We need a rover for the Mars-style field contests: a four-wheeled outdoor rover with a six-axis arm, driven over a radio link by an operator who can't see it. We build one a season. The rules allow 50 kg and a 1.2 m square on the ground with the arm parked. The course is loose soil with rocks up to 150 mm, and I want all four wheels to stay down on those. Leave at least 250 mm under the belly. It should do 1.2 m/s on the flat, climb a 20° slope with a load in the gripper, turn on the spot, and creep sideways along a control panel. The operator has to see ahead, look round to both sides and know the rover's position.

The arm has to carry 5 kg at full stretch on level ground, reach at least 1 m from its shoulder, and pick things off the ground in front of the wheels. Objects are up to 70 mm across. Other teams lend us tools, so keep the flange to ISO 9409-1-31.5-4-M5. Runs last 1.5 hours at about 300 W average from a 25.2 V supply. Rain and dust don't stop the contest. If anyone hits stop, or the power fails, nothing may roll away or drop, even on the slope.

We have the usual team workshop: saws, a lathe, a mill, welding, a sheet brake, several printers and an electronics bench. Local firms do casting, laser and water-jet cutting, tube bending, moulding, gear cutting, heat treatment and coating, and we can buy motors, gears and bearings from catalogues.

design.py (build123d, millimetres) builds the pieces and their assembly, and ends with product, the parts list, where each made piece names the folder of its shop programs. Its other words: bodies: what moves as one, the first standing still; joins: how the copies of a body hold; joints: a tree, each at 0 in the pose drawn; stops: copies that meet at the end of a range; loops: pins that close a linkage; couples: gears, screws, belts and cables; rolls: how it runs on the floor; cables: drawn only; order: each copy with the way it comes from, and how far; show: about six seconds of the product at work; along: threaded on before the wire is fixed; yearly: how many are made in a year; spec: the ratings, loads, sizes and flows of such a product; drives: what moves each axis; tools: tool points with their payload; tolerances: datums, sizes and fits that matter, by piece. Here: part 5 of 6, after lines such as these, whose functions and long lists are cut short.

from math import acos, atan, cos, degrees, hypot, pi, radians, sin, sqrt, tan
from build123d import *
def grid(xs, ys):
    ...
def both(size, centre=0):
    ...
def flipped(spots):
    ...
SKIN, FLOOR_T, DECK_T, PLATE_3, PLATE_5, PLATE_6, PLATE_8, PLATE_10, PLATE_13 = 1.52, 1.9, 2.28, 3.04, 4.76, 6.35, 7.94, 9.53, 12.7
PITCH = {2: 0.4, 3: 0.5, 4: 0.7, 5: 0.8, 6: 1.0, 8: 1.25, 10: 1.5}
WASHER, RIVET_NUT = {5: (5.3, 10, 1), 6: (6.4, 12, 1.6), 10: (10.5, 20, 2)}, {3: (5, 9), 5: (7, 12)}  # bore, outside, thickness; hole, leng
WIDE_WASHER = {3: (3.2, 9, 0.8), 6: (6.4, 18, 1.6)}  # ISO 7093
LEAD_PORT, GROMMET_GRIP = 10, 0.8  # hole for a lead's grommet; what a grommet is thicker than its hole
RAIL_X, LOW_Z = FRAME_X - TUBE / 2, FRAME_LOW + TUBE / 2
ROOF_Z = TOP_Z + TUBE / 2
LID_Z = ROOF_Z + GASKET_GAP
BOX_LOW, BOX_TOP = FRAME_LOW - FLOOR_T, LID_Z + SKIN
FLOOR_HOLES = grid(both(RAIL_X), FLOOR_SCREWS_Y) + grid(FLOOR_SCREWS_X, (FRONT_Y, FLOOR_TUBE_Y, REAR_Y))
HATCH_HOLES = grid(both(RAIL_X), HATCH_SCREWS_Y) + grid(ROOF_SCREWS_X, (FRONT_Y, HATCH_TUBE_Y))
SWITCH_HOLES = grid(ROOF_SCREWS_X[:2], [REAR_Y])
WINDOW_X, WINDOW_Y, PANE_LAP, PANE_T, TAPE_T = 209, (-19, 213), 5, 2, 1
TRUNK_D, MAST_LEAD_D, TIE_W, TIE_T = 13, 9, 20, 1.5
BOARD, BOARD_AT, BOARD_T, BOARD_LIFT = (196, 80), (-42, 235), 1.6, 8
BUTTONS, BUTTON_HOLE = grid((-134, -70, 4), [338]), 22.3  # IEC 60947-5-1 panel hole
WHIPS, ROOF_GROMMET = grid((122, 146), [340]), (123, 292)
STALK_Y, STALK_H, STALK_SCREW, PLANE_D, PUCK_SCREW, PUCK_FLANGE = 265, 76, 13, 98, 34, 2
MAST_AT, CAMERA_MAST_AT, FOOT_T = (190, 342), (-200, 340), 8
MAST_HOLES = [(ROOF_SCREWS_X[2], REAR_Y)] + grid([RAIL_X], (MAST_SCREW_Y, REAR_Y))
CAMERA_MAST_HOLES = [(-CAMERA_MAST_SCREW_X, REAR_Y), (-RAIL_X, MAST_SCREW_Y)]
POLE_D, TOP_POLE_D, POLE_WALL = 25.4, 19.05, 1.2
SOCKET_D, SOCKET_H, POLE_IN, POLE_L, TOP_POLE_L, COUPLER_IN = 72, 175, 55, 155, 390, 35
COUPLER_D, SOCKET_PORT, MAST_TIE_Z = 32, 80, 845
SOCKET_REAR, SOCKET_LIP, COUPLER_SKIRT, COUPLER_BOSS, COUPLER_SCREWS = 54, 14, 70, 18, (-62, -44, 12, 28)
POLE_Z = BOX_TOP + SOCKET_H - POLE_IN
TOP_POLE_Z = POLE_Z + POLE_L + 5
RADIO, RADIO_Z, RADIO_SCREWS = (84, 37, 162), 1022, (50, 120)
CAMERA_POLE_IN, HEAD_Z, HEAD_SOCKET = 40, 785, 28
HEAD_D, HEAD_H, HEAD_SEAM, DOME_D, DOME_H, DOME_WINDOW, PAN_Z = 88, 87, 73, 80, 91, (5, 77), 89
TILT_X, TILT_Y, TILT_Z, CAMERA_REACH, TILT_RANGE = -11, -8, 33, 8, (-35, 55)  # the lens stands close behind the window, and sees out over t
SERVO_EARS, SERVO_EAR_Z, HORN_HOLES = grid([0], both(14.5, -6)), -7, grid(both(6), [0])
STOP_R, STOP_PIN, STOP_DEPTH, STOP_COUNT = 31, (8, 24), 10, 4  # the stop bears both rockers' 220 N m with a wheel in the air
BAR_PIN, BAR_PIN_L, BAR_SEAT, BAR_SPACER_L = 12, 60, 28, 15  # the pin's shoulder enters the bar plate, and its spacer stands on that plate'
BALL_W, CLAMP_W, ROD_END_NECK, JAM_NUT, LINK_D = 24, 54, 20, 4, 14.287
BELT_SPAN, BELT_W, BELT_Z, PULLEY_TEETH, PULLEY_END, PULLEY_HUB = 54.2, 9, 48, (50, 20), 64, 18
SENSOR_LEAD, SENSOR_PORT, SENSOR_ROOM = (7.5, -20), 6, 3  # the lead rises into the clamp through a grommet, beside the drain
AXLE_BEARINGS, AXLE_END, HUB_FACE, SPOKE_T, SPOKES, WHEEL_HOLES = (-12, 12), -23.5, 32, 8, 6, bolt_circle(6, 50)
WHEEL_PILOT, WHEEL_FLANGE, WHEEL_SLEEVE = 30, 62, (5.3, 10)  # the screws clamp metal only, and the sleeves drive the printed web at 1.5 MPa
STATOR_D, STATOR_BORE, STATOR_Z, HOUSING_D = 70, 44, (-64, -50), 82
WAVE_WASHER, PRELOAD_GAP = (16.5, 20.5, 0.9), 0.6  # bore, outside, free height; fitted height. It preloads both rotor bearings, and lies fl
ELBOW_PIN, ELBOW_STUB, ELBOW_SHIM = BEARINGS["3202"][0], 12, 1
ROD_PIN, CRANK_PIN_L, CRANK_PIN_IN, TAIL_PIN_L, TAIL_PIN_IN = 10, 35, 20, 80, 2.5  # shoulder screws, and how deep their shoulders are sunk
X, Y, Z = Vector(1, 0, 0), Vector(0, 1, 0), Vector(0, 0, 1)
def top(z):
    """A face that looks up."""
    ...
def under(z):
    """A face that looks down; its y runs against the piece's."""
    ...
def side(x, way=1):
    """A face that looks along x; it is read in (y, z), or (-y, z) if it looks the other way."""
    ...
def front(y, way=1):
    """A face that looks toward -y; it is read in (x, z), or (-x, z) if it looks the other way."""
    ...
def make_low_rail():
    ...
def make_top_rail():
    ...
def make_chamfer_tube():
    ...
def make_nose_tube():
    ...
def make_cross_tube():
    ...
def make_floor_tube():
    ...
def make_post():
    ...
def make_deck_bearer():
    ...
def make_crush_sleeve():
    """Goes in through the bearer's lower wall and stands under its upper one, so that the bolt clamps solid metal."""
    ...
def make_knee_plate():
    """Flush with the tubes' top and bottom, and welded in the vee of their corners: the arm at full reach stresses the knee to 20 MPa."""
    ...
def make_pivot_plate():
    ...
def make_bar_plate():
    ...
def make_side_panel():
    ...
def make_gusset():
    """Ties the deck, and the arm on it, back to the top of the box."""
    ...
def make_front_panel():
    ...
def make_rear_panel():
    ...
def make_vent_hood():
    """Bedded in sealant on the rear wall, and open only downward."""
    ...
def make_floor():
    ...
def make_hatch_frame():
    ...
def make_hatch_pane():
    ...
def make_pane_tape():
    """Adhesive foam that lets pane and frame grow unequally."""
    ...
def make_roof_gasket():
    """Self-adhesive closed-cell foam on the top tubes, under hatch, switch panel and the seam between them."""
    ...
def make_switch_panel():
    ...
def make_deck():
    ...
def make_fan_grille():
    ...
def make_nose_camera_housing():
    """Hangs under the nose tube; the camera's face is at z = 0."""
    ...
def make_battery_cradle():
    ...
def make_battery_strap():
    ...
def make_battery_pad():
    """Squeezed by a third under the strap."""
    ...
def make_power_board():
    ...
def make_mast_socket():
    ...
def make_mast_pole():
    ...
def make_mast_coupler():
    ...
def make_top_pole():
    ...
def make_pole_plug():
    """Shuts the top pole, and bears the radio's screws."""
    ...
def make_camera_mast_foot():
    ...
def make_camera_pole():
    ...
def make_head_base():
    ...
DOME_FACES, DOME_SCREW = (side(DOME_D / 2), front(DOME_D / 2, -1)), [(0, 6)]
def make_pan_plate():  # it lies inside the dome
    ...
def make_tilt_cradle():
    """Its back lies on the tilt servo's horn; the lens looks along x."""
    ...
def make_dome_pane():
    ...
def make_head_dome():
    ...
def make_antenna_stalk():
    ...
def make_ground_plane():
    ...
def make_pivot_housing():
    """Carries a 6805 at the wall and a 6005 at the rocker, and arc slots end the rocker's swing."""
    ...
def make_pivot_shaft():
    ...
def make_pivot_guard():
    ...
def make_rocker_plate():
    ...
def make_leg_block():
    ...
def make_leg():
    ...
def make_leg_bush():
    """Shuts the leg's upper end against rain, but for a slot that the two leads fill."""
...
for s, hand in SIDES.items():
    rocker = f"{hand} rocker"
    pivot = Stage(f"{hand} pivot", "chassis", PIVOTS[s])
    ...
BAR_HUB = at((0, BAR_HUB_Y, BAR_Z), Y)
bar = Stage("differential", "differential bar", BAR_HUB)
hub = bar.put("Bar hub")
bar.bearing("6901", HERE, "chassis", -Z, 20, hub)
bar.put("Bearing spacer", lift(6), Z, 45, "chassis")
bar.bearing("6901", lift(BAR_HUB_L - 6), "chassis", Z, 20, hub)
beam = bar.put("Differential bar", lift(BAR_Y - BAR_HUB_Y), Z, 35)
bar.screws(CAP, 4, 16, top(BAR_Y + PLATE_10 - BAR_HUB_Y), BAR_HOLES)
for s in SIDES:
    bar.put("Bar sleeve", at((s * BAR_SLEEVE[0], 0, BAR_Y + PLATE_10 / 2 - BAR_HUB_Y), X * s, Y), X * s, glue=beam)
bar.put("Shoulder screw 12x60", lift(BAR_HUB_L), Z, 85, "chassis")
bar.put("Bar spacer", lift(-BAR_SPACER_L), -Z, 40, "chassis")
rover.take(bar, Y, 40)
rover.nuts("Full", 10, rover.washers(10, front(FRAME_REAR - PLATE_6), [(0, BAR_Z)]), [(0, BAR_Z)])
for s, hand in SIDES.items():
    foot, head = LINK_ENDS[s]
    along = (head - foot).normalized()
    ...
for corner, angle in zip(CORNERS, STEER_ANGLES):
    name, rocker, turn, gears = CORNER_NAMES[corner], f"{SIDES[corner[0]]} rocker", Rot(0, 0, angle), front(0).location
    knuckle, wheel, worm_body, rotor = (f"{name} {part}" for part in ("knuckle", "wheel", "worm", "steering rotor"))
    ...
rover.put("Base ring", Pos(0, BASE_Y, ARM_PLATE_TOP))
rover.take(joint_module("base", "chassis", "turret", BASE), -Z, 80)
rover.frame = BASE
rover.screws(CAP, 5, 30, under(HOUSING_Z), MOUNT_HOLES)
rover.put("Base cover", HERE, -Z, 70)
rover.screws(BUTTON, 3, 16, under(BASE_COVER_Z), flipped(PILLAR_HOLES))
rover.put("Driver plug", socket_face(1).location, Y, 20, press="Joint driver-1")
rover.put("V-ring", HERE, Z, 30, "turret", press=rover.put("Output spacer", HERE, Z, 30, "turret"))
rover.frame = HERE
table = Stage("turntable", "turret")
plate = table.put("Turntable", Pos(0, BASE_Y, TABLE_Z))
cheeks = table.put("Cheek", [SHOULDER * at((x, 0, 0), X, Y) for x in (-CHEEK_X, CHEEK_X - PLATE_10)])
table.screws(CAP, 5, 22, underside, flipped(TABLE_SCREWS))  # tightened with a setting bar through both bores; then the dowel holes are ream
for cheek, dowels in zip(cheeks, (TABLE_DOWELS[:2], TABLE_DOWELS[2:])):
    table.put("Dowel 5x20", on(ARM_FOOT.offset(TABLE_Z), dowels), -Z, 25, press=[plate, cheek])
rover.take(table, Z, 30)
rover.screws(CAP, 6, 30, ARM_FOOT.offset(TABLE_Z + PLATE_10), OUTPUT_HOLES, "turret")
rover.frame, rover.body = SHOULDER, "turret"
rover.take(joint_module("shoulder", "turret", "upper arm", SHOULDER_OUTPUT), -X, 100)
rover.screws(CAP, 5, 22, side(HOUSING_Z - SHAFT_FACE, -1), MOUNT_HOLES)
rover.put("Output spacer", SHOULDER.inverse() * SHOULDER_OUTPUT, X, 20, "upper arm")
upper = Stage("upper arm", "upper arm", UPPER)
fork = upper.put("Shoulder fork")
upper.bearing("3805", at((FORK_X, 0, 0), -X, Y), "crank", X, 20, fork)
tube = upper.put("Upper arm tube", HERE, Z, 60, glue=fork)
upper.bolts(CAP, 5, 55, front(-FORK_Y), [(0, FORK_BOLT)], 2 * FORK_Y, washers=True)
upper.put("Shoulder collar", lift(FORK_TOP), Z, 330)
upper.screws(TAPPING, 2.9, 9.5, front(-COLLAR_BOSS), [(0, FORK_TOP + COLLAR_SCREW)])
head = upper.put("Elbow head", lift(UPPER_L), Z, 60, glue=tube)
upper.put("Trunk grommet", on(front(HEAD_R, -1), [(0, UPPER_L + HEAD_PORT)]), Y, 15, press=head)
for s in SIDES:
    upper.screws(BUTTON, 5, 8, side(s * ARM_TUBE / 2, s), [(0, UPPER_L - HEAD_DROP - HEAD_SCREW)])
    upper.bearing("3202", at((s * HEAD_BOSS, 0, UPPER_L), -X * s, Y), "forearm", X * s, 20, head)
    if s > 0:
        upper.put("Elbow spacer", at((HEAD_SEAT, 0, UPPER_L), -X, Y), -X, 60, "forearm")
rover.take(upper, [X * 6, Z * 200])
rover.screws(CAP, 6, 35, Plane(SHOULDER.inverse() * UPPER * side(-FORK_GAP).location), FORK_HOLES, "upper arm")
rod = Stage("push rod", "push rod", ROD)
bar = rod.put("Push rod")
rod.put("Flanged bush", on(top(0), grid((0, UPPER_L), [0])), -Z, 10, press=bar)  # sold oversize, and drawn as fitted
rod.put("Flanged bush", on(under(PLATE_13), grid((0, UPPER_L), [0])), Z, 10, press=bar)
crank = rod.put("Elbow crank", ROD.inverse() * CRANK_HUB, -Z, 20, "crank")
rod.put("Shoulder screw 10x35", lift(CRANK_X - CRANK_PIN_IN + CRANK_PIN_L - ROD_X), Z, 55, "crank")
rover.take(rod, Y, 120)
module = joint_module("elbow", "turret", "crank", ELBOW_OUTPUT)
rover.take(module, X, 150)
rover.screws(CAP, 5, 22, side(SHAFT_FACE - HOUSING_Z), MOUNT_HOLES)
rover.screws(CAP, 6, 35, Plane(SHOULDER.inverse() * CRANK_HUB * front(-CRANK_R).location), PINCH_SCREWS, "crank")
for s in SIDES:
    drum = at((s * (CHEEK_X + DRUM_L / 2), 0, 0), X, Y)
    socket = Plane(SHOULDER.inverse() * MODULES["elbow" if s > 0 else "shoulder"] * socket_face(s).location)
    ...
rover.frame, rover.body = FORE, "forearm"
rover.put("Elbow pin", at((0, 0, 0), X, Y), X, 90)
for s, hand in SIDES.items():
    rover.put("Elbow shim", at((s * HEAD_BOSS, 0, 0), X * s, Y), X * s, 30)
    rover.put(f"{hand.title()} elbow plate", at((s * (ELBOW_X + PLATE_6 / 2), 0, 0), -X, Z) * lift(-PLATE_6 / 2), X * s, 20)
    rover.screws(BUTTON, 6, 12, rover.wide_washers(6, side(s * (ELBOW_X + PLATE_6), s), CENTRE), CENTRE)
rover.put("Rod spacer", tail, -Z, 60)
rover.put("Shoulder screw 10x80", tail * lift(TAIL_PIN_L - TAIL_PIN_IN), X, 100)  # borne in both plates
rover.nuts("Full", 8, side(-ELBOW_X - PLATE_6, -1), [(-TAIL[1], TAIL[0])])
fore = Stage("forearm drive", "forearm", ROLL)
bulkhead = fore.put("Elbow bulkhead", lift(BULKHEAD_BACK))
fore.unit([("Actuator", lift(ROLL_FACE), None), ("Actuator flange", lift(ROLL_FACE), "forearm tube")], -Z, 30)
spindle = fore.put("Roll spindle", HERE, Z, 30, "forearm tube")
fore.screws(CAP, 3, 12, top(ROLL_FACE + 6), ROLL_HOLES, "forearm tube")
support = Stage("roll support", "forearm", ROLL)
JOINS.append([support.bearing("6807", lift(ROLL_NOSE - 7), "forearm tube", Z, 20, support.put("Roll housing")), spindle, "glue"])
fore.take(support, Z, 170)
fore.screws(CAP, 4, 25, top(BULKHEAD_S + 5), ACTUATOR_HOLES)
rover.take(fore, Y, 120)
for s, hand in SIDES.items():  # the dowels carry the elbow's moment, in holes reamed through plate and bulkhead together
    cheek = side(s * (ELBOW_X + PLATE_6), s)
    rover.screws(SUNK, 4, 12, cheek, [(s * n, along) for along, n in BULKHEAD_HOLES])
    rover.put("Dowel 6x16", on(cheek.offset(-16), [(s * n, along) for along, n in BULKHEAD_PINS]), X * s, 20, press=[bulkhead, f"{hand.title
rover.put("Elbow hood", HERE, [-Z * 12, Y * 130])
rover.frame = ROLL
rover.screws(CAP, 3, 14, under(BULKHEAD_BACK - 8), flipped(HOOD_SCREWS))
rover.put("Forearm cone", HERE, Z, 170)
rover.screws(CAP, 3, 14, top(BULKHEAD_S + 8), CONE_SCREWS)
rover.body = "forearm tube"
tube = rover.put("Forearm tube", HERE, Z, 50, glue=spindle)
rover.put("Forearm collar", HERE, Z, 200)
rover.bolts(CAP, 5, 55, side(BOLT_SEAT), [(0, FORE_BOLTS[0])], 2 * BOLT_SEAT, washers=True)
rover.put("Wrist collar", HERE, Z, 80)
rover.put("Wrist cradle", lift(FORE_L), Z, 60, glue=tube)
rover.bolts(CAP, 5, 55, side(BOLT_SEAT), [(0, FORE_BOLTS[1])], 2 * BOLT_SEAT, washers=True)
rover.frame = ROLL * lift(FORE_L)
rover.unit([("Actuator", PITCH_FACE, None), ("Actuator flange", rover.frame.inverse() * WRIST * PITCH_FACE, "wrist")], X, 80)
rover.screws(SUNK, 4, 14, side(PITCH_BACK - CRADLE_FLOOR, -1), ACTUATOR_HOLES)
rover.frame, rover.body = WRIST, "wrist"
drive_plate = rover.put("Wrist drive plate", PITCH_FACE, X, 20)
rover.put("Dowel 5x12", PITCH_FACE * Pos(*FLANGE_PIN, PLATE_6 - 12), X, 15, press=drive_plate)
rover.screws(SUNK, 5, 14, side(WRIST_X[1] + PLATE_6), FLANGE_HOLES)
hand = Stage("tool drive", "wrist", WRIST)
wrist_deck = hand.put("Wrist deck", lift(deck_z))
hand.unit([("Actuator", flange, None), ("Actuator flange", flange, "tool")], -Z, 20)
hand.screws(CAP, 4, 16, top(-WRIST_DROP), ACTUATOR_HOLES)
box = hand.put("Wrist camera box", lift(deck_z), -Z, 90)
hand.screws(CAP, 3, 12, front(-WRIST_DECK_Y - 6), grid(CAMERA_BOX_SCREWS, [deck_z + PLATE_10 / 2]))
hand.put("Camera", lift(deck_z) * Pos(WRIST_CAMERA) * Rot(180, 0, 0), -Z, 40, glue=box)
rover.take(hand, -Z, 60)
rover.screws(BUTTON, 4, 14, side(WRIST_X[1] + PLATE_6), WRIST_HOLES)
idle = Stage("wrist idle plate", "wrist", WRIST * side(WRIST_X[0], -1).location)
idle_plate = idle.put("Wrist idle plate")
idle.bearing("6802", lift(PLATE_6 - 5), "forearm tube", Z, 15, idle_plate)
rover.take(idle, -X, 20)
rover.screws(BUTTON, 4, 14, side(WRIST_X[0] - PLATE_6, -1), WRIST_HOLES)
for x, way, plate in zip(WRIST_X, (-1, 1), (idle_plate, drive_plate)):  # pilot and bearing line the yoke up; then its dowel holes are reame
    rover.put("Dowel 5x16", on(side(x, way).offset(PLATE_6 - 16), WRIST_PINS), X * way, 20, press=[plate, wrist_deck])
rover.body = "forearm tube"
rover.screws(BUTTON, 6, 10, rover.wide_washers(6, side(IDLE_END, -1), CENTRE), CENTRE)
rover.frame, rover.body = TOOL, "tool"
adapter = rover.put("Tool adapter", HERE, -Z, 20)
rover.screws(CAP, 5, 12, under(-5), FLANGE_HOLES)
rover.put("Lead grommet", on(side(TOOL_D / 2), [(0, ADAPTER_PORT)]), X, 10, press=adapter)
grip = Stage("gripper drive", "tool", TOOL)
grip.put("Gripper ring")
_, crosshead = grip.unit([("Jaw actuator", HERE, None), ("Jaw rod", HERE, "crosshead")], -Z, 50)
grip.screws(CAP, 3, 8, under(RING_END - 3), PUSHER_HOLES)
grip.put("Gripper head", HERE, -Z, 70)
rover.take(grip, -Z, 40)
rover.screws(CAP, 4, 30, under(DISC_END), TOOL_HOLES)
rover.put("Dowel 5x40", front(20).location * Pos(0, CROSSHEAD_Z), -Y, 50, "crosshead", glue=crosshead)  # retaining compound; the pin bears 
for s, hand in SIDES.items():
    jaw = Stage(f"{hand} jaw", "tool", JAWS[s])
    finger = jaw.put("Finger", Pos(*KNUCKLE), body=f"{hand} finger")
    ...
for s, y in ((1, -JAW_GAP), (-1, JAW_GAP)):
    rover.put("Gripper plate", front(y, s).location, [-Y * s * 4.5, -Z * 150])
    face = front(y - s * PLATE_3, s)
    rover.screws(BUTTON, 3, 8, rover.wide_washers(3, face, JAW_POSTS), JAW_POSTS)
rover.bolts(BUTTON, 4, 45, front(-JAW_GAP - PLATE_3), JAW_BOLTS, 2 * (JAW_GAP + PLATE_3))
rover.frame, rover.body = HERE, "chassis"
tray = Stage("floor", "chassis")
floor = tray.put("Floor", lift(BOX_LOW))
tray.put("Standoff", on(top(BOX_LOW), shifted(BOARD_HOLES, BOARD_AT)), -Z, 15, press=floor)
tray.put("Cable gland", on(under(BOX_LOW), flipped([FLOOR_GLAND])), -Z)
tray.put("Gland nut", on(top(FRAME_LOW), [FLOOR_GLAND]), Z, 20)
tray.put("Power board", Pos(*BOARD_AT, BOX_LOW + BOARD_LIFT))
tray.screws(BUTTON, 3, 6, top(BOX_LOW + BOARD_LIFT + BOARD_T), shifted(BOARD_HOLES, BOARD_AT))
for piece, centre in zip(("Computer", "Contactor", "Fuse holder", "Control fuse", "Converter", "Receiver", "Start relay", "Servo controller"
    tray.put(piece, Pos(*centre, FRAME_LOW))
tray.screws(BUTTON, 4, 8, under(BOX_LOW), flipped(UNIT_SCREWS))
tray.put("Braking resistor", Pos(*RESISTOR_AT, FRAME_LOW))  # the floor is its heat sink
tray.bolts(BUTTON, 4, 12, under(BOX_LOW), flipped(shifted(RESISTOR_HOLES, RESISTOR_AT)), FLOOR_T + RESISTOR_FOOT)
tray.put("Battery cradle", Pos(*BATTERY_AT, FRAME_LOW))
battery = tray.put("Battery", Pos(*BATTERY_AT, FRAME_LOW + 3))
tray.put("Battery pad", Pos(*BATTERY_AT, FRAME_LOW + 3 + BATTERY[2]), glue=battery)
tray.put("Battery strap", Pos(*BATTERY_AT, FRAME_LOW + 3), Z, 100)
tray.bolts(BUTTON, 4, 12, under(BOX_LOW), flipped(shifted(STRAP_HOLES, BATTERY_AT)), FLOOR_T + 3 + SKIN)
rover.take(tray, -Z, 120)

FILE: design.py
rover.screws(BUTTON, 3, 10, under(BOX_LOW), flipped(FLOOR_HOLES))

# ---------------------------------------------------------------- roof and masts
rover.put("Roof gasket", lift(ROOF_Z), Z, 30, glue=top_rails + roof_tubes)
roof = Stage("switch panel", "chassis")
sheet = roof.put("Switch panel", lift(LID_Z))
roof.put("Stop button", on(top(BOX_TOP), BUTTONS[:2]))
roof.put("Main switch", on(top(BOX_TOP), BUTTONS[2:]))
roof.put("Button nut", on(under(LID_Z), flipped(BUTTONS)), -Z, 60)
roof.put("Whip aerial", on(top(BOX_TOP), WHIPS))
roof.nuts("Thin", 6, under(LID_Z), flipped(WHIPS))
roof.put("Grommet", Pos(*ROOF_GROMMET, BOX_TOP), Z, 20, snap=sheet)
roof.put("Cable gland", on(top(BOX_TOP), [MAST_AT]))
roof.put("Gland nut", on(under(LID_Z), flipped([MAST_AT])), -Z, 20)
rover.take(roof, Z, 80)
rover.screws(BUTTON, 3, 10, top(BOX_TOP), SWITCH_HOLES)
socket = rover.put("Mast socket", Pos(*MAST_AT, BOX_TOP))
rover.screws(CAP, 3, 20, top(BOX_TOP + FOOT_T), MAST_HOLES)
mast = Stage("radio mast", "chassis", Pos(*MAST_AT))
pole = mast.put("Mast pole", lift(POLE_Z), glue=socket)
coupler = mast.put("Mast coupler", lift(POLE_Z + POLE_L), glue=pole)
mast.put("Top pole", lift(TOP_POLE_Z), glue=coupler)
mast.screws(TAPPING, 2.2, 9.5, side(COUPLER_BOSS), [(0, POLE_Z + POLE_L + z) for z in COUPLER_SCREWS])
mast.put("Pole plug", lift(TOP_POLE_Z + TOP_POLE_L), Z, 220)
mast.put("Radio", Pos(0, -TOP_POLE_D / 2, RADIO_Z), -Y)
mast.screws(BUTTON, 4, 25, front(TOP_POLE_D / 2, -1), [(0, RADIO_Z + z) for z in RADIO_SCREWS])
mast.put("Radio aerial", [Pos(x, y - TOP_POLE_D / 2, RADIO_Z + RADIO[2]) * Rot(0, 0, 180 * (x < 0)) for x, y in AERIALS], Z, 20)
rover.take(mast, Z, 100)

HEAD = Pos(*CAMERA_MAST_AT, HEAD_Z)
PAN = HEAD * lift(PAN_Z)
TILT = PAN * at((TILT_X, TILT_Y, TILT_Z), X, Y)
foot = rover.put("Camera mast foot", Pos(*CAMERA_MAST_AT, BOX_TOP))
rover.screws(CAP, 3, 20, top(BOX_TOP + FOOT_T), CAMERA_MAST_HOLES)
pole = rover.put("Camera pole", Pos(*CAMERA_MAST_AT, BOX_TOP - CAMERA_POLE_IN), glue=foot)
head = Stage("camera head", "chassis", PAN)
head.put("Head base", lift(-PAN_Z), glue=pole)
head.unit([("Servo", HERE, None), ("Servo horn", HERE, "camera dome")], Z, 40)
head.screws(TAPPING, 2.2, 6.5, top(SERVO_EAR_Z), SERVO_EARS)
head.body = "camera dome"
head.put("Pan plate", HERE, Z, 20)
head.screws(CAP, 2, 5, top(3), HORN_HOLES)
head.frame = TILT
head.unit([("Servo", HERE, None), ("Servo horn", HERE, "mast camera")], Z, 22)
head.screws(TAPPING, 2.2, 6.5, top(SERVO_EAR_Z), SERVO_EARS)
cradle = head.put("Tilt cradle", Rot(0, 0, 180), Y, 40, "mast camera")
head.screws(CAP, 2, 5, top(2.6), HORN_HOLES, "mast camera")
head.put("Camera", Pos(-CAMERA_REACH, 0, 13) * Rot(0, -90, 0), Z, 18, "mast camera", glue=cradle)
head.frame = PAN
dome = head.put("Head dome", HERE, Z, 100)
head.put("Dome pane", HERE, -Y, 20, glue=dome)
for face in DOME_FACES:
    head.screws(TAPPING, 2.2, 9.5, face, DOME_SCREW)
rover.take(head, Z, 50)
for x in both(RAIL_X):
    rover.put("Antenna stalk", Pos(x, STALK_Y, BOX_TOP), Z, 30)
    rover.screws(CAP, 3, 20, top(BOX_TOP + FOOT_T), grid([x], both(STALK_SCREW, STALK_Y)))
    rover.put("Ground plane", Pos(x, STALK_Y, BOX_TOP + STALK_H), Z, 20)
    rover.put("GNSS antenna", Pos(x, STALK_Y, BOX_TOP + STALK_H + SKIN), Z, 20)
    rover.screws(TAPPING, 2.9, 9.5, top(BOX_TOP + STALK_H + SKIN + PUCK_FLANGE), grid(both(PUCK_SCREW, x), [STALK_Y]))
hatch = Stage("hatch", "chassis")
tape = hatch.put("Pane tape", lift(LID_Z - TAPE_T), -Z, 20, glue=hatch.put("Hatch frame", lift(LID_Z)))
hatch.put("Hatch pane", lift(LID_Z - TAPE_T - PANE_T), -Z, 20, glue=tape)
rover.take(hatch, Z, 30)
rover.screws(BUTTON, 3, 10, top(BOX_TOP), HATCH_HOLES)

# ---------------------------------------------------------------- straps round the spare lengths of cable
TRUNK_TIES = [Pos(357, -244, 549) * Rot(0, 115, 0) * Rot(0, 0, -30), Pos(278, -253, 442) * Rot(0, -48, 0) * Rot(0, 0, 60)]
MAST_COIL = Pos(272, MAST_AT[1], 790) * Rot(0, 46, 0)
COIL_TIE, MAST_TIE = MAST_COIL * Pos(76, 0, 0) * Rot(-90, 0, 0), Pos(MAST_AT[0] + COUPLER_D / 2, MAST_AT[1], MAST_TIE_Z)
rover.put("Trunk strap", TRUNK_TIES, "wound")
rover.put("Coil strap", COIL_TIE, "wound")
rover.put("Mast strap", MAST_TIE, "wound", tie=coupler)


def copies(name, piece):
    return [seat * piece for seat in SEATS[name]]


if __name__ == "__main__":
    assembly = Compound(children=[
        *copies("Nose tube", make_nose_tube()),  # Nose tube
        *copies("Chamfer tube", make_chamfer_tube()),  # Chamfer tube
        *copies("Low rail", make_low_rail()),  # Low rail
        *copies("Floor tube", make_floor_tube()),  # Floor tube
        *copies("Cross tube", make_cross_tube()),  # Cross tube
        *copies("Deck bearer", make_deck_bearer()),  # Deck bearer
        *copies("Knee plate", make_knee_plate()),  # Knee plate
        *copies("Post", make_post()),  # Post
        *copies("Top rail", make_top_rail()),  # Top rail
        *copies("Pivot plate", make_pivot_plate()),  # Pivot plate
        *copies("Bar plate", make_bar_plate()),  # Bar plate
        *copies("Rivet nut M3", make_rivet_nut(3)),  # Rivet nut M3
        *copies("Rivet nut M5", make_rivet_nut(5)),  # Rivet nut M5
        *copies("Side panel", make_side_panel()),  # Side panel
        *copies("Gusset", make_gusset()),  # Gusset
        *copies("Rear panel", make_rear_panel()),  # Rear panel
        *copies("Vent hood", make_vent_hood()),  # Vent hood
        *copies("Charge socket", make_panel_socket(10)),  # Charge socket
        *copies("Front panel", make_front_panel()),  # Front panel
        *copies("Fan grille", make_fan_grille()),  # Fan grille
        *copies("Fan filter", make_fan_filter()),  # Fan filter
        *copies("Fan", make_fan()),  # Fan
        *copies("Panel socket", make_panel_socket(26)),  # Panel socket
        *copies("Socket hood", make_socket_hood()),  # Socket hood
        *copies("Cable gland", make_gland()),  # Cable gland
        *copies("Gland nut", make_panel_nut(16, 19, 4)),  # Gland nut
        *copies("Deck", make_deck()),  # Deck
        *copies("Arm plate", make_arm_plate()),  # Arm plate
        *copies("Crush sleeve", make_crush_sleeve()),  # Crush sleeve
        *copies("Nose camera housing", make_nose_camera_housing()),  # Nose camera housing
        *copies("Depth camera", make_depth_camera()),  # Depth camera
        *copies("Pivot housing", make_pivot_housing()),  # Pivot housing
        *copies("Pivot shaft", make_pivot_shaft()),  # Pivot shaft
        *copies("Stop pin", make_pin(*STOP_PIN)),  # Stop pin
        *copies("Circlip 25", make_circlip(23.9)),  # Circlip 25
        *copies("Pivot guard", make_pivot_guard()),  # Pivot guard
        *copies("Rocker plate", make_rocker_plate()),  # Rocker plate
        *copies("Leg", make_leg()),  # Leg
        *copies("Leg block", make_leg_block()),  # Leg block
        *copies("Leg bush", make_leg_bush()),  # Leg bush
        *copies("Leg clamp", make_leg_clamp()),  # Leg clamp
        *copies("Sensor grommet", make_sleeve_grommet(SENSOR_PORT, 2, 12)),  # Sensor grommet
        *copies("Lead grommet", make_sleeve_grommet(LEAD_PORT, 6, 6)),  # Lead grommet
        *copies("Trunk grommet", make_sleeve_grommet(HEAD_PORT_D, 10, 12)),  # Trunk grommet
        *copies("Blanking plug", make_sleeve_grommet(LEAD_PORT, 0, 6)),  # Blanking plug
        *copies("Bar hub", make_bar_hub()),  # Bar hub
        *copies("Bearing spacer", make_bearing_spacer()),  # Bearing spacer
        *copies("Differential bar", make_differential_bar()),  # Differential bar
        *copies("Bar sleeve", make_bar_sleeve()),  # Bar sleeve
        *copies("Shoulder screw 12x60", make_shoulder_screw(BAR_PIN, BAR_PIN_L, 10, 16, 9)),  # Shoulder screw 12x60
        *copies("Bar spacer", make_bar_spacer()),  # Bar spacer
        *copies("Differential link", make_differential_link()),  # Differential link
        *copies("Rod end", make_rod_end()),  # Rod end
        *copies("Rod end ball", make_rod_end_ball()),  # Rod end ball
        *copies("Steering block", make_steering_block()),  # Steering block
        *copies("Steering spindle", make_steering_spindle()),  # Steering spindle
        *copies("Spindle spacer", make_spindle_spacer()),  # Spindle spacer
        *copies("Key 8x7x14", make_key(*SPINDLE_KEY)),  # Key 8x7x14
        *copies("Worm wheel", make_worm_wheel()),  # Worm wheel
        *copies("Worm", make_worm()),  # Worm
        *copies("Steering lid", make_steering_lid()),  # Steering lid
        *copies("Circlip 20", make_circlip(19)),  # Circlip 20
        *copies("Encoder magnet", make_pin(6, 3)),  # Encoder magnet
        *copies("Angle board", make_angle_board()),  # Angle board
        *copies("Sensor gasket", make_sensor_gasket()),  # Sensor gasket
        *copies("Steering housing", make_steering_housing()),  # Steering housing
        *copies("Motor plate", make_motor_plate()),  # Motor plate
        *copies("Steering motor", make_steering_motor()),  # Steering motor
        *copies("Steering motor shaft", make_steering_motor_shaft()),  # Steering motor shaft
        *copies("Steering driver", make_steering_driver()),  # Steering driver
        *copies("Worm pulley", make_pulley(PULLEY_TEETH[0], 8)),  # Worm pulley
        *copies("Motor pulley", make_pulley(PULLEY_TEETH[1], 5)),  # Motor pulley
        *copies("Steering belt", make_belt()),  # Steering belt
        *copies("Belt cover", make_belt_cover()),  # Belt cover
        *copies("End plate", make_end_plate()),  # End plate
        *copies("Bracket side", make_bracket_side()),  # Bracket side
        *copies("Bracket top", make_bracket_top()),  # Bracket top
        *copies("Cable clip", make_cable_clip()),  # Cable clip
        *copies("Motor can", make_motor_can()),  # Motor can
        *copies("Shaft seal", make_ring(22, 32, 0, 4)),  # Shaft seal
        *copies("Axle", make_axle()),  # Axle
        *copies("Hub drive", make_hub_drive()),  # Hub drive
        *copies("Hub drive output", make_hub_drive_output()),  # Hub drive output
        *copies("Tyre insert", make_tyre_insert()),  # Tyre insert
        *copies("Tyre", make_tyre()),  # Tyre
        *copies("Rim", make_rim()),  # Rim
        *copies("Wheel sleeve", make_ring(*WHEEL_SLEEVE, 0, SPOKE_T)),  # Wheel sleeve
        *copies("Wheel plate", make_wheel_plate()),  # Wheel plate
        *copies("Base ring", make_base_ring()),  # Base ring
        *copies("Joint housing", make_joint_housing()),  # Joint housing
        *copies("Stator", make_stator()),  # Stator
        *copies("Rotor shaft", make_rotor_shaft()),  # Rotor shaft
        *copies("Rotor", make_ring(22, STATOR_BORE - 1, *STATOR_Z)),  # Rotor
        *copies("Joint cap", make_joint_cap()),  # Joint cap
        *copies("Wave washer", make_washer(*WAVE_WASHER)),  # Wave washer
        *copies("Brake", make_brake()),  # Brake
        *copies("Brake disc", make_brake_disc()),  # Brake disc
        *copies("Pillar", make_pillar()),  # Pillar
        *copies("Joint driver", make_joint_driver()),  # Joint driver
        *copies("Wave generator", make_wave_generator()),  # Wave generator
        *copies("Reducer ring", make_reducer_ring()),  # Reducer ring
        *copies("Reducer output", make_reducer_output()),  # Reducer output
        *copies("Base cover", make_base_cover()),  # Base cover
        *copies("Driver plug", make_driver_plug()),  # Driver plug
        *copies("Output spacer", make_output_spacer()),  # Output spacer
        *copies("V-ring", make_v_ring()),  # V-ring
        *copies("Turntable", make_turntable()),  # Turntable
        *copies("Cheek", make_cheek()),  # Cheek
        *copies("Dowel 5x20", make_pin(5, 20)),  # Dowel 5x20
        *copies("Shoulder fork", make_shoulder_fork()),  # Shoulder fork
        *copies("Upper arm tube", make_upper_arm_tube()),  # Upper arm tube
        *copies("Shoulder collar", make_shoulder_collar()),  # Shoulder collar
        *copies("Elbow head", make_elbow_head()),  # Elbow head
        *copies("Elbow spacer", make_elbow_spacer()),  # Elbow spacer
        *copies("Elbow crank", make_elbow_crank()),  # Elbow crank
        *copies("Crank shaft", make_crank_shaft()),  # Crank shaft
        *copies("Drum shell", make_drum_shell()),  # Drum shell
        *copies("Drum plate", make_drum_plate()),  # Drum plate
        *copies("Drum cap", make_drum_cap()),  # Drum cap
        *copies("Elbow pin", make_elbow_pin()),  # Elbow pin
        *copies("Elbow shim", make_ring(ELBOW_PIN, 21, 0, ELBOW_SHIM)),  # Elbow shim
        *copies("Left elbow plate", make_left_elbow_plate()),  # Left elbow plate
        *copies("Right elbow plate", make_right_elbow_plate()),  # Right elbow plate

        *copies("Push rod", make_push_rod()),  # Push rod
        *copies("Flanged bush", make_bush()),  # Flanged bush
        *copies("Rod spacer", make_rod_spacer()),  # Rod spacer
        *copies("Shoulder screw 10x35", make_shoulder_screw(ROD_PIN, CRANK_PIN_L, 8, 13, 7)),  # Shoulder screw 10x35
        *copies("Shoulder screw 10x80", make_shoulder_screw(ROD_PIN, TAIL_PIN_L, 8, 13, 7)),  # Shoulder screw 10x80
        *copies("Elbow bulkhead", make_elbow_bulkhead()),  # Elbow bulkhead
        *copies("Dowel 6x16", make_pin(6, 16)),  # Dowel 6x16
        *copies("Actuator", make_actuator()),  # Actuator
        *copies("Actuator flange", make_actuator_flange()),  # Actuator flange
        *copies("Roll spindle", make_roll_spindle()),  # Roll spindle
        *copies("Roll housing", make_roll_housing()),  # Roll housing
        *copies("Elbow hood", make_elbow_hood()),  # Elbow hood
        *copies("Forearm cone", make_forearm_cone()),  # Forearm cone
        *copies("Forearm tube", make_forearm_tube()),  # Forearm tube
        *copies("Forearm collar", make_forearm_collar()),  # Forearm collar
        *copies("Wrist collar", make_wrist_collar()),  # Wrist collar
        *copies("Wrist cradle", make_wrist_cradle()),  # Wrist cradle
        *copies("Wrist drive plate", make_wrist_drive_plate()),  # Wrist drive plate
        *copies("Dowel 5x12", make_pin(5, 12)),  # Dowel 5x12
        *copies("Wrist deck", make_wrist_deck()),  # Wrist deck
        *copies("Wrist camera box", make_wrist_camera_box()),  # Wrist camera box
        *copies("Camera", make_camera()),  # Camera
        *copies("Wrist idle plate", make_wrist_idle_plate()),  # Wrist idle plate
        *copies("Dowel 5x16", make_pin(5, 16)),  # Dowel 5x16
        *copies("Tool adapter", make_tool_adapter()),  # Tool adapter
        *copies("Gripper ring", make_gripper_ring()),  # Gripper ring
        *copies("Jaw actuator", make_jaw_actuator()),  # Jaw actuator
        *copies("Jaw rod", make_jaw_rod()),  # Jaw rod
        *copies("Gripper head", make_gripper_head()),  # Gripper head
        *copies("Dowel 5x40", make_pin(5, 40)),  # Dowel 5x40
        *copies("Finger", make_finger()),  # Finger
        *copies("Finger pad", make_finger_pad()),  # Finger pad
        *copies("Jaw idler", make_jaw_idler()),  # Jaw idler
        *copies("Dowel 4x30", make_pin(4, 30)),  # Dowel 4x30
        *copies("Jaw post", make_jaw_post()),  # Jaw post
        *copies("Jaw spacer", make_jaw_spacer()),  # Jaw spacer
        *copies("Jaw crank", make_jaw_crank()),  # Jaw crank
        *copies("Gripper plate", make_gripper_plate()),  # Gripper plate
        *copies("Wide washer M3", make_washer(*WIDE_WASHER[3])),  # Wide washer M3
        *copies("Wide washer M6", make_washer(*WIDE_WASHER[6])),  # Wide washer M6
        *copies("Floor", make_floor()),  # Floor
        *copies("Standoff", make_ring(3, 4.2, 0, BOARD_LIFT)),  # Standoff
        *copies("Power board", make_power_board()),  # Power board
        *copies("Computer", make_computer()),  # Computer
        *copies("Contactor", make_floor_unit(44, 52, grid(both(11), [0]) + grid(both(6), [15]))),  # Contactor
        *copies("Fuse holder", make_floor_unit(60, 22, grid(both(18), [0]))),  # Fuse holder
        *copies("Control fuse", make_floor_unit(30, 22, grid(both(8), [0]))),  # Control fuse
        *copies("Converter", make_floor_unit(74, 30, grid((-24, -8, 8, 24), [0]))),  # Converter
        *copies("Receiver", make_floor_unit(56, 22, grid((-16, 0, 16), [0]))),  # Receiver
        *copies("Start relay", make_floor_unit(66, 30, grid(range(-25, 26, 10), [0]))),  # Start relay
        *copies("Servo controller", make_floor_unit(44, 18, grid((-12, 0, 12), [0]))),  # Servo controller
        *copies("Brake chopper", make_floor_unit(44, 25, grid((-12, 0, 12), [0]))),  # Brake chopper
        *copies("Braking resistor", make_braking_resistor()),  # Braking resistor
        *copies("Battery cradle", make_battery_cradle()),  # Battery cradle
        *copies("Battery", make_battery()),  # Battery
        *copies("Battery pad", make_battery_pad()),  # Battery pad
        *copies("Battery strap", make_battery_strap()),  # Battery strap
        *copies("Roof gasket", make_roof_gasket()),  # Roof gasket
        *copies("Switch panel", make_switch_panel()),  # Switch panel
        *copies("Stop button", make_button(34)),  # Stop button
        *copies("Main switch", make_button(30)),  # Main switch
        *copies("Button nut", make_panel_nut(22, 27, 5)),  # Button nut
        *copies("Whip aerial", make_whip()),  # Whip aerial
        *copies("Grommet", make_grommet()),  # Grommet
        *copies("Mast socket", make_mast_socket()),  # Mast socket
        *copies("Mast pole", make_mast_pole()),  # Mast pole
        *copies("Mast coupler", make_mast_coupler()),  # Mast coupler
        *copies("Top pole", make_top_pole()),  # Top pole
        *copies("Pole plug", make_pole_plug()),  # Pole plug
        *copies("Radio", make_radio()),  # Radio
        *copies("Radio aerial", make_radio_aerial()),  # Radio aerial
        *copies("Camera mast foot", make_camera_mast_foot()),  # Camera mast foot
        *copies("Camera pole", make_camera_pole()),  # Camera pole
        *copies("Head base", make_head_base()),  # Head base
        *copies("Servo", make_servo()),  # Servo
        *copies("Servo horn", make_servo_horn()),  # Servo horn
        *copies("Pan plate", make_pan_plate()),  # Pan plate
        *copies("Tilt cradle", make_tilt_cradle()),  # Tilt cradle
        *copies("Head dome", make_head_dome()),  # Head dome
        *copies("Dome pane", make_dome_pane()),  # Dome pane
        *copies("Antenna stalk", make_antenna_stalk()),  # Antenna stalk
        *copies("Ground plane", make_ground_plane()),  # Ground plane
        *copies("GNSS antenna", make_puck()),  # GNSS antenna
        *copies("Hatch frame", make_hatch_frame()),  # Hatch frame
        *copies("Pane tape", make_pane_tape()),  # Pane tape
        *copies("Hatch pane", make_hatch_pane()),  # Hatch pane
        *copies("Trunk strap", make_tie(TRUNK_D + 0.4, TRUNK_D + 0.4)),  # Trunk strap
        *copies("Coil strap", make_tie(MAST_LEAD_D + 0.4, MAST_LEAD_D + 0.4)),  # Coil strap
        *copies("Mast strap", make_tie(COUPLER_D, MAST_LEAD_D + 0.4)),  # Mast strap
        *copies("Bearing 6004 inner ring", make_bearing("6004", "inner")),  # Bearing 6004 inner ring
        *copies("Bearing 6004 outer ring", make_bearing("6004", "outer")),  # Bearing 6004 outer ring
        *copies("Bearing 6001 inner ring", make_bearing("6001", "inner")),  # Bearing 6001 inner ring
        *copies("Bearing 6001 outer ring", make_bearing("6001", "outer")),  # Bearing 6001 outer ring
        *copies("Bearing 6005 inner ring", make_bearing("6005", "inner")),  # Bearing 6005 inner ring
        *copies("Bearing 6005 outer ring", make_bearing("6005", "outer")),  # Bearing 6005 outer ring
        *copies("Bearing 3202 inner ring", make_bearing("3202", "inner")),  # Bearing 3202 inner ring
        *copies("Bearing 3202 outer ring", make_bearing("3202", "outer")),  # Bearing 3202 outer ring
        *copies("Bearing 3805 inner ring", make_bearing("3805", "inner")),  # Bearing 3805 inner ring
        *copies("Bearing 3805 outer ring", make_bearing("3805", "outer")),  # Bearing 3805 outer ring
        *copies("Bearing 6801 inner ring", make_bearing("6801", "inner")),  # Bearing 6801 inner ring
        *copies("Bearing 6801 outer ring", make_bearing("6801", "outer")),  # Bearing 6801 outer ring
        *copies("Bearing 6802 inner ring", make_bearing("6802", "inner")),  # Bearing 6802 inner ring
        *copies("Bearing 6802 outer ring", make_bearing("6802", "outer")),  # Bearing 6802 outer ring
        *copies("Bearing 6804 inner ring", make_bearing("6804", "inner")),  # Bearing 6804 inner ring
        *copies("Bearing 6804 outer ring", make_bearing("6804", "outer")),  # Bearing 6804 outer ring
        *copies("Bearing 6805 inner ring", make_bearing("6805", "inner")),  # Bearing 6805 inner ring
        *copies("Bearing 6805 outer ring", make_bearing("6805", "outer")),  # Bearing 6805 outer ring
        *copies("Bearing 6807 inner ring", make_bearing("6807", "inner")),  # Bearing 6807 inner ring
        *copies("Bearing 6807 outer ring", make_bearing("6807", "outer")),  # Bearing 6807 outer ring
        *copies("Bearing 6901 inner ring", make_bearing("6901", "inner")),  # Bearing 6901 inner ring
        *copies("Bearing 6901 outer ring", make_bearing("6901", "outer")),  # Bearing 6901 outer ring
        *copies("Button screw M3x6 with nylon patch", make_screw(BUTTON, 3, 6)),  # Button screw M3x6 with nylon patch
        *copies("Button screw M3x8 with nylon patch", make_screw(BUTTON, 3, 8)),  # Button screw M3x8 with nylon patch
        *copies("Button screw M3x10 with nylon patch", make_screw(BUTTON, 3, 10)),  # Button screw M3x10 with nylon patch
        *copies("Button screw M3x16 with nylon patch", make_screw(BUTTON, 3, 16)),  # Button screw M3x16 with nylon patch
        *copies("Button screw M4x8 with nylon patch", make_screw(BUTTON, 4, 8)),  # Button screw M4x8 with nylon patch
        *copies("Button screw M4x12", make_screw(BUTTON, 4, 12)),  # Button screw M4x12
        *copies("Button screw M4x14 with nylon patch", make_screw(BUTTON, 4, 14)),  # Button screw M4x14 with nylon patch
        *copies("Button screw M4x25 with nylon patch", make_screw(BUTTON, 4, 25)),  # Button screw M4x25 with nylon patch
        *copies("Button screw M4x45", make_screw(BUTTON, 4, 45)),  # Button screw M4x45
        *copies("Button screw M5x8 with nylon patch", make_screw(BUTTON, 5, 8)),  # Button screw M5x8 with nylon patch
        *copies("Button screw M5x12 with nylon patch", make_screw(BUTTON, 5, 12)),  # Button screw M5x12 with nylon patch
        *copies("Button screw M6x10 with nylon patch", make_screw(BUTTON, 6, 10)),  # Button screw M6x10 with nylon patch
        *copies("Button screw M6x12 with nylon patch", make_screw(BUTTON, 6, 12)),  # Button screw M6x12 with nylon patch
        *copies("Cap screw M2x5 with nylon patch", make_screw(CAP, 2, 5)),  # Cap screw M2x5 with nylon patch
        *copies("Cap screw M3x8 with nylon patch", make_screw(CAP, 3, 8)),  # Cap screw M3x8 with nylon patch
        *copies("Cap screw M3x12 with nylon patch", make_screw(CAP, 3, 12)),  # Cap screw M3x12 with nylon patch
        *copies("Cap screw M3x14 with nylon patch", make_screw(CAP, 3, 14)),  # Cap screw M3x14 with nylon patch
        *copies("Cap screw M3x20 with nylon patch", make_screw(CAP, 3, 20)),  # Cap screw M3x20 with nylon patch
        *copies("Cap screw M4x10 with nylon patch", make_screw(CAP, 4, 10)),  # Cap screw M4x10 with nylon patch
        *copies("Cap screw M4x14 with nylon patch", make_screw(CAP, 4, 14)),  # Cap screw M4x14 with nylon patch
        *copies("Cap screw M4x16 with nylon patch", make_screw(CAP, 4, 16)),  # Cap screw M4x16 with nylon patch
        *copies("Cap screw M4x20 with nylon patch", make_screw(CAP, 4, 20)),  # Cap screw M4x20 with nylon patch
        *copies("Cap screw M4x25 with nylon patch", make_screw(CAP, 4, 25)),  # Cap screw M4x25 with nylon patch
        *copies("Cap screw M4x30 with nylon patch", make_screw(CAP, 4, 30)),  # Cap screw M4x30 with nylon patch
        *copies("Cap screw M4x80 with nylon patch", make_screw(CAP, 4, 80)),  # Cap screw M4x80 with nylon patch
        *copies("Cap screw M5x12 with nylon patch", make_screw(CAP, 5, 12)),  # Cap screw M5x12 with nylon patch
        *copies("Cap screw M5x14 with nylon patch", make_screw(CAP, 5, 14)),  # Cap screw M5x14 with nylon patch
        *copies("Cap screw M5x16 with nylon patch", make_screw(CAP, 5, 16)),  # Cap screw M5x16 with nylon patch
        *copies("Cap screw M5x20 with nylon patch", make_screw(CAP, 5, 20)),  # Cap screw M5x20 with nylon patch
        *copies("Cap screw M5x22 with nylon patch", make_screw(CAP, 5, 22)),  # Cap screw M5x22 with nylon patch
        *copies("Cap screw M5x30 with nylon patch", make_screw(CAP, 5, 30)),  # Cap screw M5x30 with nylon patch
        *copies("Cap screw M5x55", make_screw(CAP, 5, 55)),  # Cap screw M5x55
        *copies("Cap screw M5x55 with nylon patch", make_screw(CAP, 5, 55)),  # Cap screw M5x55 with nylon patch
        *copies("Cap screw M6x16", make_screw(CAP, 6, 16)),  # Cap screw M6x16
        *copies("Cap screw M6x30 with nylon patch", make_screw(CAP, 6, 30)),  # Cap screw M6x30 with nylon patch
        *copies("Cap screw M6x35 with nylon patch", make_screw(CAP, 6, 35)),  # Cap screw M6x35 with nylon patch
        *copies("Cap screw M6x40", make_screw(CAP, 6, 40)),  # Cap screw M6x40
        *copies("Cap screw M6x65", make_screw(CAP, 6, 65)),  # Cap screw M6x65
        *copies("Cap screw M6x75", make_screw(CAP, 6, 75)),  # Cap screw M6x75
        *copies("Cap screw M6x90", make_screw(CAP, 6, 90)),  # Cap screw M6x90
        *copies("Countersunk screw M3x8 with nylon patch", make_screw(SUNK, 3, 8)),  # Countersunk screw M3x8 with nylon patch
        *copies("Countersunk screw M4x12 with nylon patch", make_screw(SUNK, 4, 12)),  # Countersunk screw M4x12 with nylon patch
        *copies("Countersunk screw M4x14 with nylon patch", make_screw(SUNK, 4, 14)),  # Countersunk screw M4x14 with nylon patch
        *copies("Countersunk screw M5x14 with nylon patch", make_screw(SUNK, 5, 14)),  # Countersunk screw M5x14 with nylon patch
        *copies("Countersunk screw M6x20 with nylon patch", make_screw(SUNK, 6, 20)),  # Countersunk screw M6x20 with nylon patch
        *copies("Full nut M8 with thread lock", make_nut("Full", 8)),  # Full nut M8 with thread lock
        *copies("Full nut M10 with thread lock", make_nut("Full", 10)),  # Full nut M10 with thread lock
        *copies("Lock nut M4", make_nut("Lock", 4)),  # Lock nut M4
        *copies("Lock nut M5", make_nut("Lock", 5)),  # Lock nut M5
        *copies("Lock nut M6", make_nut("Lock", 6)),  # Lock nut M6
        *copies("Set screw M3x4 with nylon patch", make_screw(GRUB, 3, 4)),  # Set screw M3x4 with nylon patch
        *copies("Set screw M3x5 with nylon patch", make_screw(GRUB, 3, 5)),  # Set screw M3x5 with nylon patch
        *copies("Tapping screw 2.2x6.5", make_screw(TAPPING, 2.2, 6.5)),  # Tapping screw 2.2x6.5
        *copies("Tapping screw 2.2x9.5", make_screw(TAPPING, 2.2, 9.5)),  # Tapping screw 2.2x9.5
        *copies("Tapping screw 2.9x9.5", make_screw(TAPPING, 2.9, 9.5)),  # Tapping screw 2.9x9.5
        *copies("Tapping screw 2.9x32", make_screw(TAPPING, 2.9, 32)),  # Tapping screw 2.9x32
        *copies("Thin nut M6", make_nut("Thin", 6)),  # Thin nut M6
        *copies("Thin nut M8", make_nut("Thin", 8)),  # Thin nut M8
        *copies("Washer M5", make_washer(*WASHER[5])),  # Washer M5
        *copies("Washer M6", make_washer(*WASHER[6])),  # Washer M6
        *copies("Washer M10", make_washer(*WASHER[10])),  # Washer M10
    ])

# ================================================================ product
ALUMINIUM, SHEET, TUBING, STAINLESS = "aluminium 6061-T6", "aluminium 5052-H32", "aluminium 6063-T6", "stainless steel 303"
MADE = [
    (TUBING, "black paint", "Mast pole, Top pole, Camera pole"),
    (ALUMINIUM, "black paint", "Nose tube, Chamfer tube, Low rail, Top rail, Floor tube, Cross tube, Deck bearer, Post, Knee plate, Pivot plate, Bar plate, Pivot housing, Base ring, Gripper ring"),
    (SHEET, "white paint", "Side panel, Gusset, Front panel, Rear panel, Switch panel, Ground plane"),
    (SHEET, "aluminium", "Floor, Deck, Hatch frame, Battery strap, End plate, Drum plate"),
    (ALUMINIUM, "white paint", "Leg clamp, Motor can, Tool adapter, Motor plate"),
    (ALUMINIUM, "aluminium", "Arm plate, Rocker plate, Leg, Leg block, Differential bar, Bar hub, Crush sleeve, Differential link, Steering block, Steering lid, "
                             "Spindle spacer, Bracket top, Bracket side, Wheel plate, Joint housing, Joint cap, Output spacer, Turntable, Cheek, Drum cap, Shoulder fork, "
                             "Upper arm tube, Elbow head, Elbow spacer, Elbow crank, Push rod, Rod spacer, Left elbow plate, Right elbow plate, Elbow bulkhead, Roll housing, Roll spindle, "
                             "Forearm tube, Wrist cradle, Wrist drive plate, Wrist idle plate, Wrist deck, Gripper plate, Jaw crank, Jaw idler, Jaw spacer"),
    ("aluminium 7075-T6", "aluminium", "Pivot shaft, Steering spindle, Axle, Crank shaft, Bearing spacer, Bar spacer"),
    (STAINLESS, "stainless steel", "Rotor shaft, Jaw post"),
    ("stainless steel 420", "stainless steel", "Worm, Elbow pin"),
    ("ASA", "white plastic", "Steering housing, Belt cover, Pivot guard, Bar sleeve, Cable clip, Shoulder collar, Elbow hood, Forearm cone, Forearm collar, "
                             "Wrist collar, Wrist camera box, Gripper head, Finger, Nose camera housing, Mast socket, Camera mast foot, Head base, Pan plate, "
                             "Tilt cradle, Head dome, Antenna stalk, Socket hood, Vent hood"),
    ("ASA", "black plastic", "Fan grille, Mast coupler, Pole plug, Leg bush, Base cover, Battery cradle"),
    ("PETG", "#b9bcc0 plastic", "Rim, Drum shell"),
    ("acrylic", "#34373c plastic", "Hatch pane"),
    ("acrylic", "#d5dfe4 plastic", "Dome pane"),  # clear
    ("rubber", "#66706c plastic", "Tyre"),  # the grade is a cold-curing urethane of 70 Shore A
    ("rubber NBR", "black rubber", "Finger pad"),
    ("rubber EPDM", "black rubber", "Sensor gasket"),
    ("foam", "dark grey plastic", "Tyre insert, Battery pad, Pane tape, Roof gasket"),
    ("FR4", "green plastic", "Power board, Angle board"),
]


def holes(threads):
    return [{"male": False, "d": d, "pitch": PITCH[d], "from": point(face.location, *spot, 0), "to": point(face.location, *spot, -depth)}
            for face, spots, d, depth in threads for spot in spots]


def thread(male, d, pitch, start, end):
    return [{"male": male, "d": d, "pitch": pitch, "from": [0, 0, start], "to": [0, 0, end]}]


def bought(name, finish, grams=None, threads=(), **more):
    return {"bought": name, "finish": finish, **({"grams": grams} if grams else {}), **({"threads": list(threads)} if threads else {}), **more}


BLACK, STEEL = "black plastic", "steel"
REDUCER = "strain wave reducer size 25, 160:1, with crossed roller bearing, 140 N m average load, 229 N m peak"
FRAMELESS = "frameless brushless motor 70 x 14, 24 V 250 W, 1 N m"
BRAKE = "spring-applied brake 24 V 6 W, 1.2 N m"
HUB_DRIVE = "sealed brushless planetary gear motor 24 V 120 W, 36:1, 9 N m, with spring-applied brake 0.4 N m, encoder and CAN driver with enable input"
STEER_MOTOR = "brushless motor 52 x 42, 24 V 60 W, 0.3 N m, with Hall sensors"
ACTUATOR = "strain wave servo actuator 70 mm, 24 V 100 W, 100:1, 20 N m, with 12 mm hollow shaft, brake, encoders and CAN driver with enable input"
PUSHER = "linear servo actuator 24 V 20 W, 650 N, 7 mm/s, 25 mm, self-locking lead screw"
SERVO, ROD_END = "metal-gear micro servo 5 V 2 W, 0.3 N m", "high-misalignment rod end M8, 6 mm bore"
PULLEY_SCREW = holes([(side(PULLEY_HUB / 2 - 1.5), [(0, PULLEY_END - 3)], 3, 3.5)])
BOUGHT = {
    "Fan": bought("fan 120 x 25, 12 V 3 W", BLACK, 120),
    "Fan filter": bought("filter frame for a 120 mm fan, with a washable water-repellent G3 mat", BLACK, 25),
    "Panel socket": bought("keyed multi-way panel socket with plug: eight 24 V 13 A contacts, CAN, enable and USB", BLACK, 25, holes(SOCKET_THREADS)),
    "Charge socket": bought("keyed panel socket with sealing cap and 15 A fuse, for a 29.4 V 10 A charger", BLACK, 25, holes(SOCKET_THREADS)),
    "Cable gland": bought("GLAND M16", BLACK),
    "Gland nut": bought("gland lock nut M16 x 1.5", BLACK, 2, thread(False, 16, 1.5, 0, 4), material="PA6"),
    "Depth camera": bought("stereo depth camera 90 x 25 x 25, USB 5 V 3 W", BLACK, 72, holes(DEPTH_CAMERA_THREADS)),
    "Camera": bought("camera module 16 mm, USB 5 V 1 W", BLACK, 10),
    "Stop pin": bought("hardened dowel pin ISO 8734 8 x 24", STEEL, 9.4), "Dowel 6x16": bought("hardened dowel pin ISO 8734 6 x 16", STEEL, 3.5),
    "Wide washer M3": bought("wide washer ISO 7093 M3", "zinc steel", 0.35), "Wide washer M6": bought("wide washer ISO 7093 M6", "zinc steel", 2.8),
    "Wave washer": bought("wave spring washer for a 21 mm bearing, 16.5 x 20.5 x 0.4, three waves, 0.9 high, 50 N at 0.6", "blackened steel", 0.4, material="spring steel", flexible=True),
    "Elbow shim": bought("shim ring DIN 988 15 x 21 x 1", STEEL, 1.3),
    "Wheel sleeve": bought("aluminium spacer sleeve 5.3 x 10 x 8", "aluminium", 1.2, material=ALUMINIUM),
    **{f"Dowel {size}": bought(f"ISO2338 {size}", STEEL) for size in ("4x30", "5x12", "5x16", "5x20", "5x40")},
    "Circlip 25": bought("circlip DIN 471 25 x 1.2", "blackened steel", 2, flexible=True),
    "Circlip 20": bought("circlip DIN 471 20 x 1.2", "blackened steel", 1.3, flexible=True),
    **{f"Rivet nut M{d}": bought(f"rivet nut M{d}, small head, for a {hole} mm hole", "zinc steel", d * d / 10, thread(False, d, PITCH[d], -4, -length), set=True)
       for d, (hole, length) in RIVET_NUT.items()},
    "Standoff": bought("STANDOFF M3x8", STEEL),
    "Encoder magnet": bought("MAGNET 6x3", STEEL),  # to be ordered magnetised across its diameter
    "Shoulder screw 12x60": bought("shoulder screw ISO 7379 12 x 60, M10", "blackened steel", 79, thread(True, 10, 1.5, -BAR_PIN_L, -BAR_PIN_L - 16)),
    **{f"Shoulder screw 10x{length}": bought(f"shoulder screw ISO 7379 10 x {length}, M8, 12.9, with nylon patch", "blackened steel", 15 + 0.6 * length, thread(True, 8, 1.25, -length, -length - 13))
       for length in (CRANK_PIN_L, TAIL_PIN_L)},
    "Flanged bush": bought("flanged plain bush 10 x 12 x 7", "dark grey plastic", 0.6),
    "Rod end": bought(ROD_END, STEEL, 22, thread(True, 8, 1.25, -11, -ROD_END_NECK - JAM_NUT - 14)), "Rod end ball": bought(ROD_END, STEEL, 14),
    "Key 8x7x14": bought("parallel key DIN 6885 A 8 x 7 x 14", STEEL, 5.4),
    "Worm wheel": bought("throated worm wheel, module 1.5, 40 teeth, one start right hand, 40 mm centres, hub 14 long, bore 25 H7 with DIN 6885 keyway 8 JS9", "bronze", 265, material="phosphor bronze"),
    "Steering motor": bought(STEER_MOTOR, "black paint", 290, holes(STEER_MOTOR_THREADS)), "Steering motor shaft": bought(STEER_MOTOR, STEEL, 10),
    "Steering driver": bought("brushless servo driver 24 V 10 A, CAN, with enable input", "green plastic", 16),
    "Worm pulley": bought("timing pulley GT2, 50 teeth, 8 mm bore", "aluminium", 25, PULLEY_SCREW),
    "Motor pulley": bought("timing pulley GT2, 20 teeth, 5 mm bore", "aluminium", 6, PULLEY_SCREW),
    "Steering belt": bought("timing belt GT2 180 x 9", "black rubber", 3, material="rubber"),
    "Shaft seal": bought("radial shaft seal 22 x 32 x 4", "black rubber", 3, material="rubber NBR"),
    "Hub drive": bought(HUB_DRIVE, "black paint", 540), "Hub drive output": bought(HUB_DRIVE, STEEL, 60),
    "Stator": bought(FRAMELESS, "copper", 230), "Rotor": bought(FRAMELESS, STEEL, 80),
    "Brake": bought(BRAKE, "blackened steel", 130), "Brake disc": bought(BRAKE, STEEL, 25),
    "Pillar": bought("hexagon pillar M3 x 22, male and female", "brass", 4, thread(True, 3, 0.5, 0, -8) + thread(False, 3, 0.5, 22, 13)),
    "Joint driver": bought("brushless servo driver 24 V 20 A with multi-turn absolute magnetic encoder, its backup cell, brake output and enable input, CAN", "green plastic", 40),
    "Driver plug": bought("keyed crimp plug for the servo driver, 24 V 20 A, CAN and enable", BLACK, 3, material="PA6"),
    "Reducer ring": bought(REDUCER, STEEL, 680, holes(REDUCER_THREADS)), "Reducer output": bought(REDUCER, STEEL, 290, holes(OUTPUT_THREADS)),
    "Wave generator": bought(REDUCER, STEEL, 130),
    "Actuator": bought(ACTUATOR, "black paint", 450, holes(ACTUATOR_THREADS)), "Actuator flange": bought(ACTUATOR, STEEL, 70, holes(FLANGE_THREADS)),
    "Jaw actuator": bought(PUSHER, "black paint", 140), "Jaw rod": bought(PUSHER, "#3f7fc4 paint", 15),
    "Servo": bought(SERVO, BLACK, 13), "Servo horn": bought(SERVO, "aluminium", 1, holes(HORN_THREADS)),
    "Battery": bought("lithium-ion battery 25.2 V 20 Ah, 100 A, with thermistor and a balancing protection board with charge and cut-off inputs", "#2456a8 plastic", 2500),
    "Computer": bought("embedded computer 12 V 40 W with heat sink, CAN, digital output, five USB, two Ethernet (one powered) and Wi-Fi with two aerial sockets", "black paint", 700, holes(COMPUTER_THREADS)),
    "Contactor": bought("contactor 120 A, coil 24 V 2 W with suppressor", BLACK, 220, holes(UNIT_THREADS)),
    "Start relay": bought("pre-charge relay 24 V with 10 ohm resistor, restart lock and rail monitor", BLACK, 90, holes(UNIT_THREADS)),
    "Servo controller": bought("USB servo controller with regulator, 12 V to 5 V 3 A", BLACK, 30, holes(UNIT_THREADS)),
    "Brake chopper": bought("brake chopper for a 24 V rail, switching at 30 V, 30 A", BLACK, 70, holes(UNIT_THREADS)),
    "Braking resistor": bought("aluminium-housed braking resistor 1.2 ohm 200 W with thermal cut-out", "aluminium", 400),
    "Fuse holder": bought("fuse 100 A in its holder", BLACK, 60, holes(UNIT_THREADS)),
    "Control fuse": bought("fuse 7.5 A in its holder", BLACK, 25, holes(UNIT_THREADS)),
    "Converter": bought("DC converter 24 V to 12 V 8 A", "aluminium", 200, holes(UNIT_THREADS)),
    "Receiver": bought("two-antenna GNSS receiver with inertial unit, USB 5 V 2 W", "#b3261e paint", 90, holes(UNIT_THREADS)),
    "Stop button": bought("emergency stop button 22 mm, latching, normally closed, 24 V 6 A", "#d8321e plastic", 40, thread(True, 22, 1, 0, -14)),
    "Main switch": bought("latching main switch 22 mm, 24 V 16 A", "#b82a22 plastic", 35, thread(True, 22, 1, 0, -14)),
    "Button nut": bought("panel nut M22 x 1", BLACK, 3, thread(False, 22, 1, 0, 5), material="PA6"),
    "Whip aerial": bought("whip aerial 2.4 GHz with bulkhead socket", BLACK, 20, thread(True, 6, 1, 0, -9)),
    "Grommet": bought("split oval sealing grommet 44 x 20 for two 2.5 mm leads", "black rubber", 13, material="rubber EPDM"),
    "Sensor grommet": bought("sealing sleeve grommet 6 x 12 for a 2 mm lead", "black rubber", 0.5, material="rubber EPDM"),
    "Lead grommet": bought("sleeve grommet for a 10 mm hole, 6 mm bore", "black rubber", 0.5, material="rubber EPDM"),
    "Trunk grommet": bought("sleeve grommet for a 13 mm hole, 10 mm bore", "black rubber", 0.7, material="rubber EPDM"),
    "Blanking plug": bought("blanking plug for a 10 mm hole", "white plastic", 0.7, material="silicone"),
    "V-ring": bought("V-ring seal V-65A", "black rubber", 6, material="rubber NBR"),
    "Radio": bought("outdoor radio 5 GHz, 24 V 8 W over Ethernet", "#cfd0d4 plastic", 250, holes(RADIO_THREADS)),
    "Radio aerial": bought("stub aerial 5 GHz", BLACK, 14, thread(True, 6, 1, 0, -8)),
    "GNSS antenna": bought("active GNSS patch antenna 3.3 V 0.1 W", BLACK, 95),
    **{name: bought(f"hook-and-loop cable strap {TIE_W} x {length}", "white plastic", length / 60, material="fabric")
       for name, length in (("Trunk strap", 150), ("Coil strap", 120), ("Mast strap", 240))},
}
pieces = {name: {"folder": name.lower().replace(" ", "_"), "material": material, "finish": finish} for material, finish, names in MADE for name in names.split(", ")}

pieces |= BOUGHT | {name: {"bought": size, "finish": STEEL if name.startswith("Bearing") else "zinc steel"} for name, size in STANDARD.items()}


def copy(piece, body):
    return next(name for name in BODIES[body] if name.rpartition("-")[0] == piece)


def hinge(name, parent, child, frame, axis=Z, span=None, **more):
    return {"name": name, "type": "hinge", "on": parent, "moves": child, "at": point(frame, 0, 0, 0), "axis": heading(frame, axis), **({"range": list(span)} if span else {}), **more}


def drive(joint, fixed, moving, rated, peak, speed, **more):
    return {"joint": joint, "by": [copy(*fixed), copy(*moving)], "rated": rated, "peak": peak, "speed": speed, **more}


joints, stops, loops, couples, drives = [], [], [], [], []
joints.append(hinge("differential", "chassis", "differential bar", BAR_HUB, span=both(30), holds_by="load"))
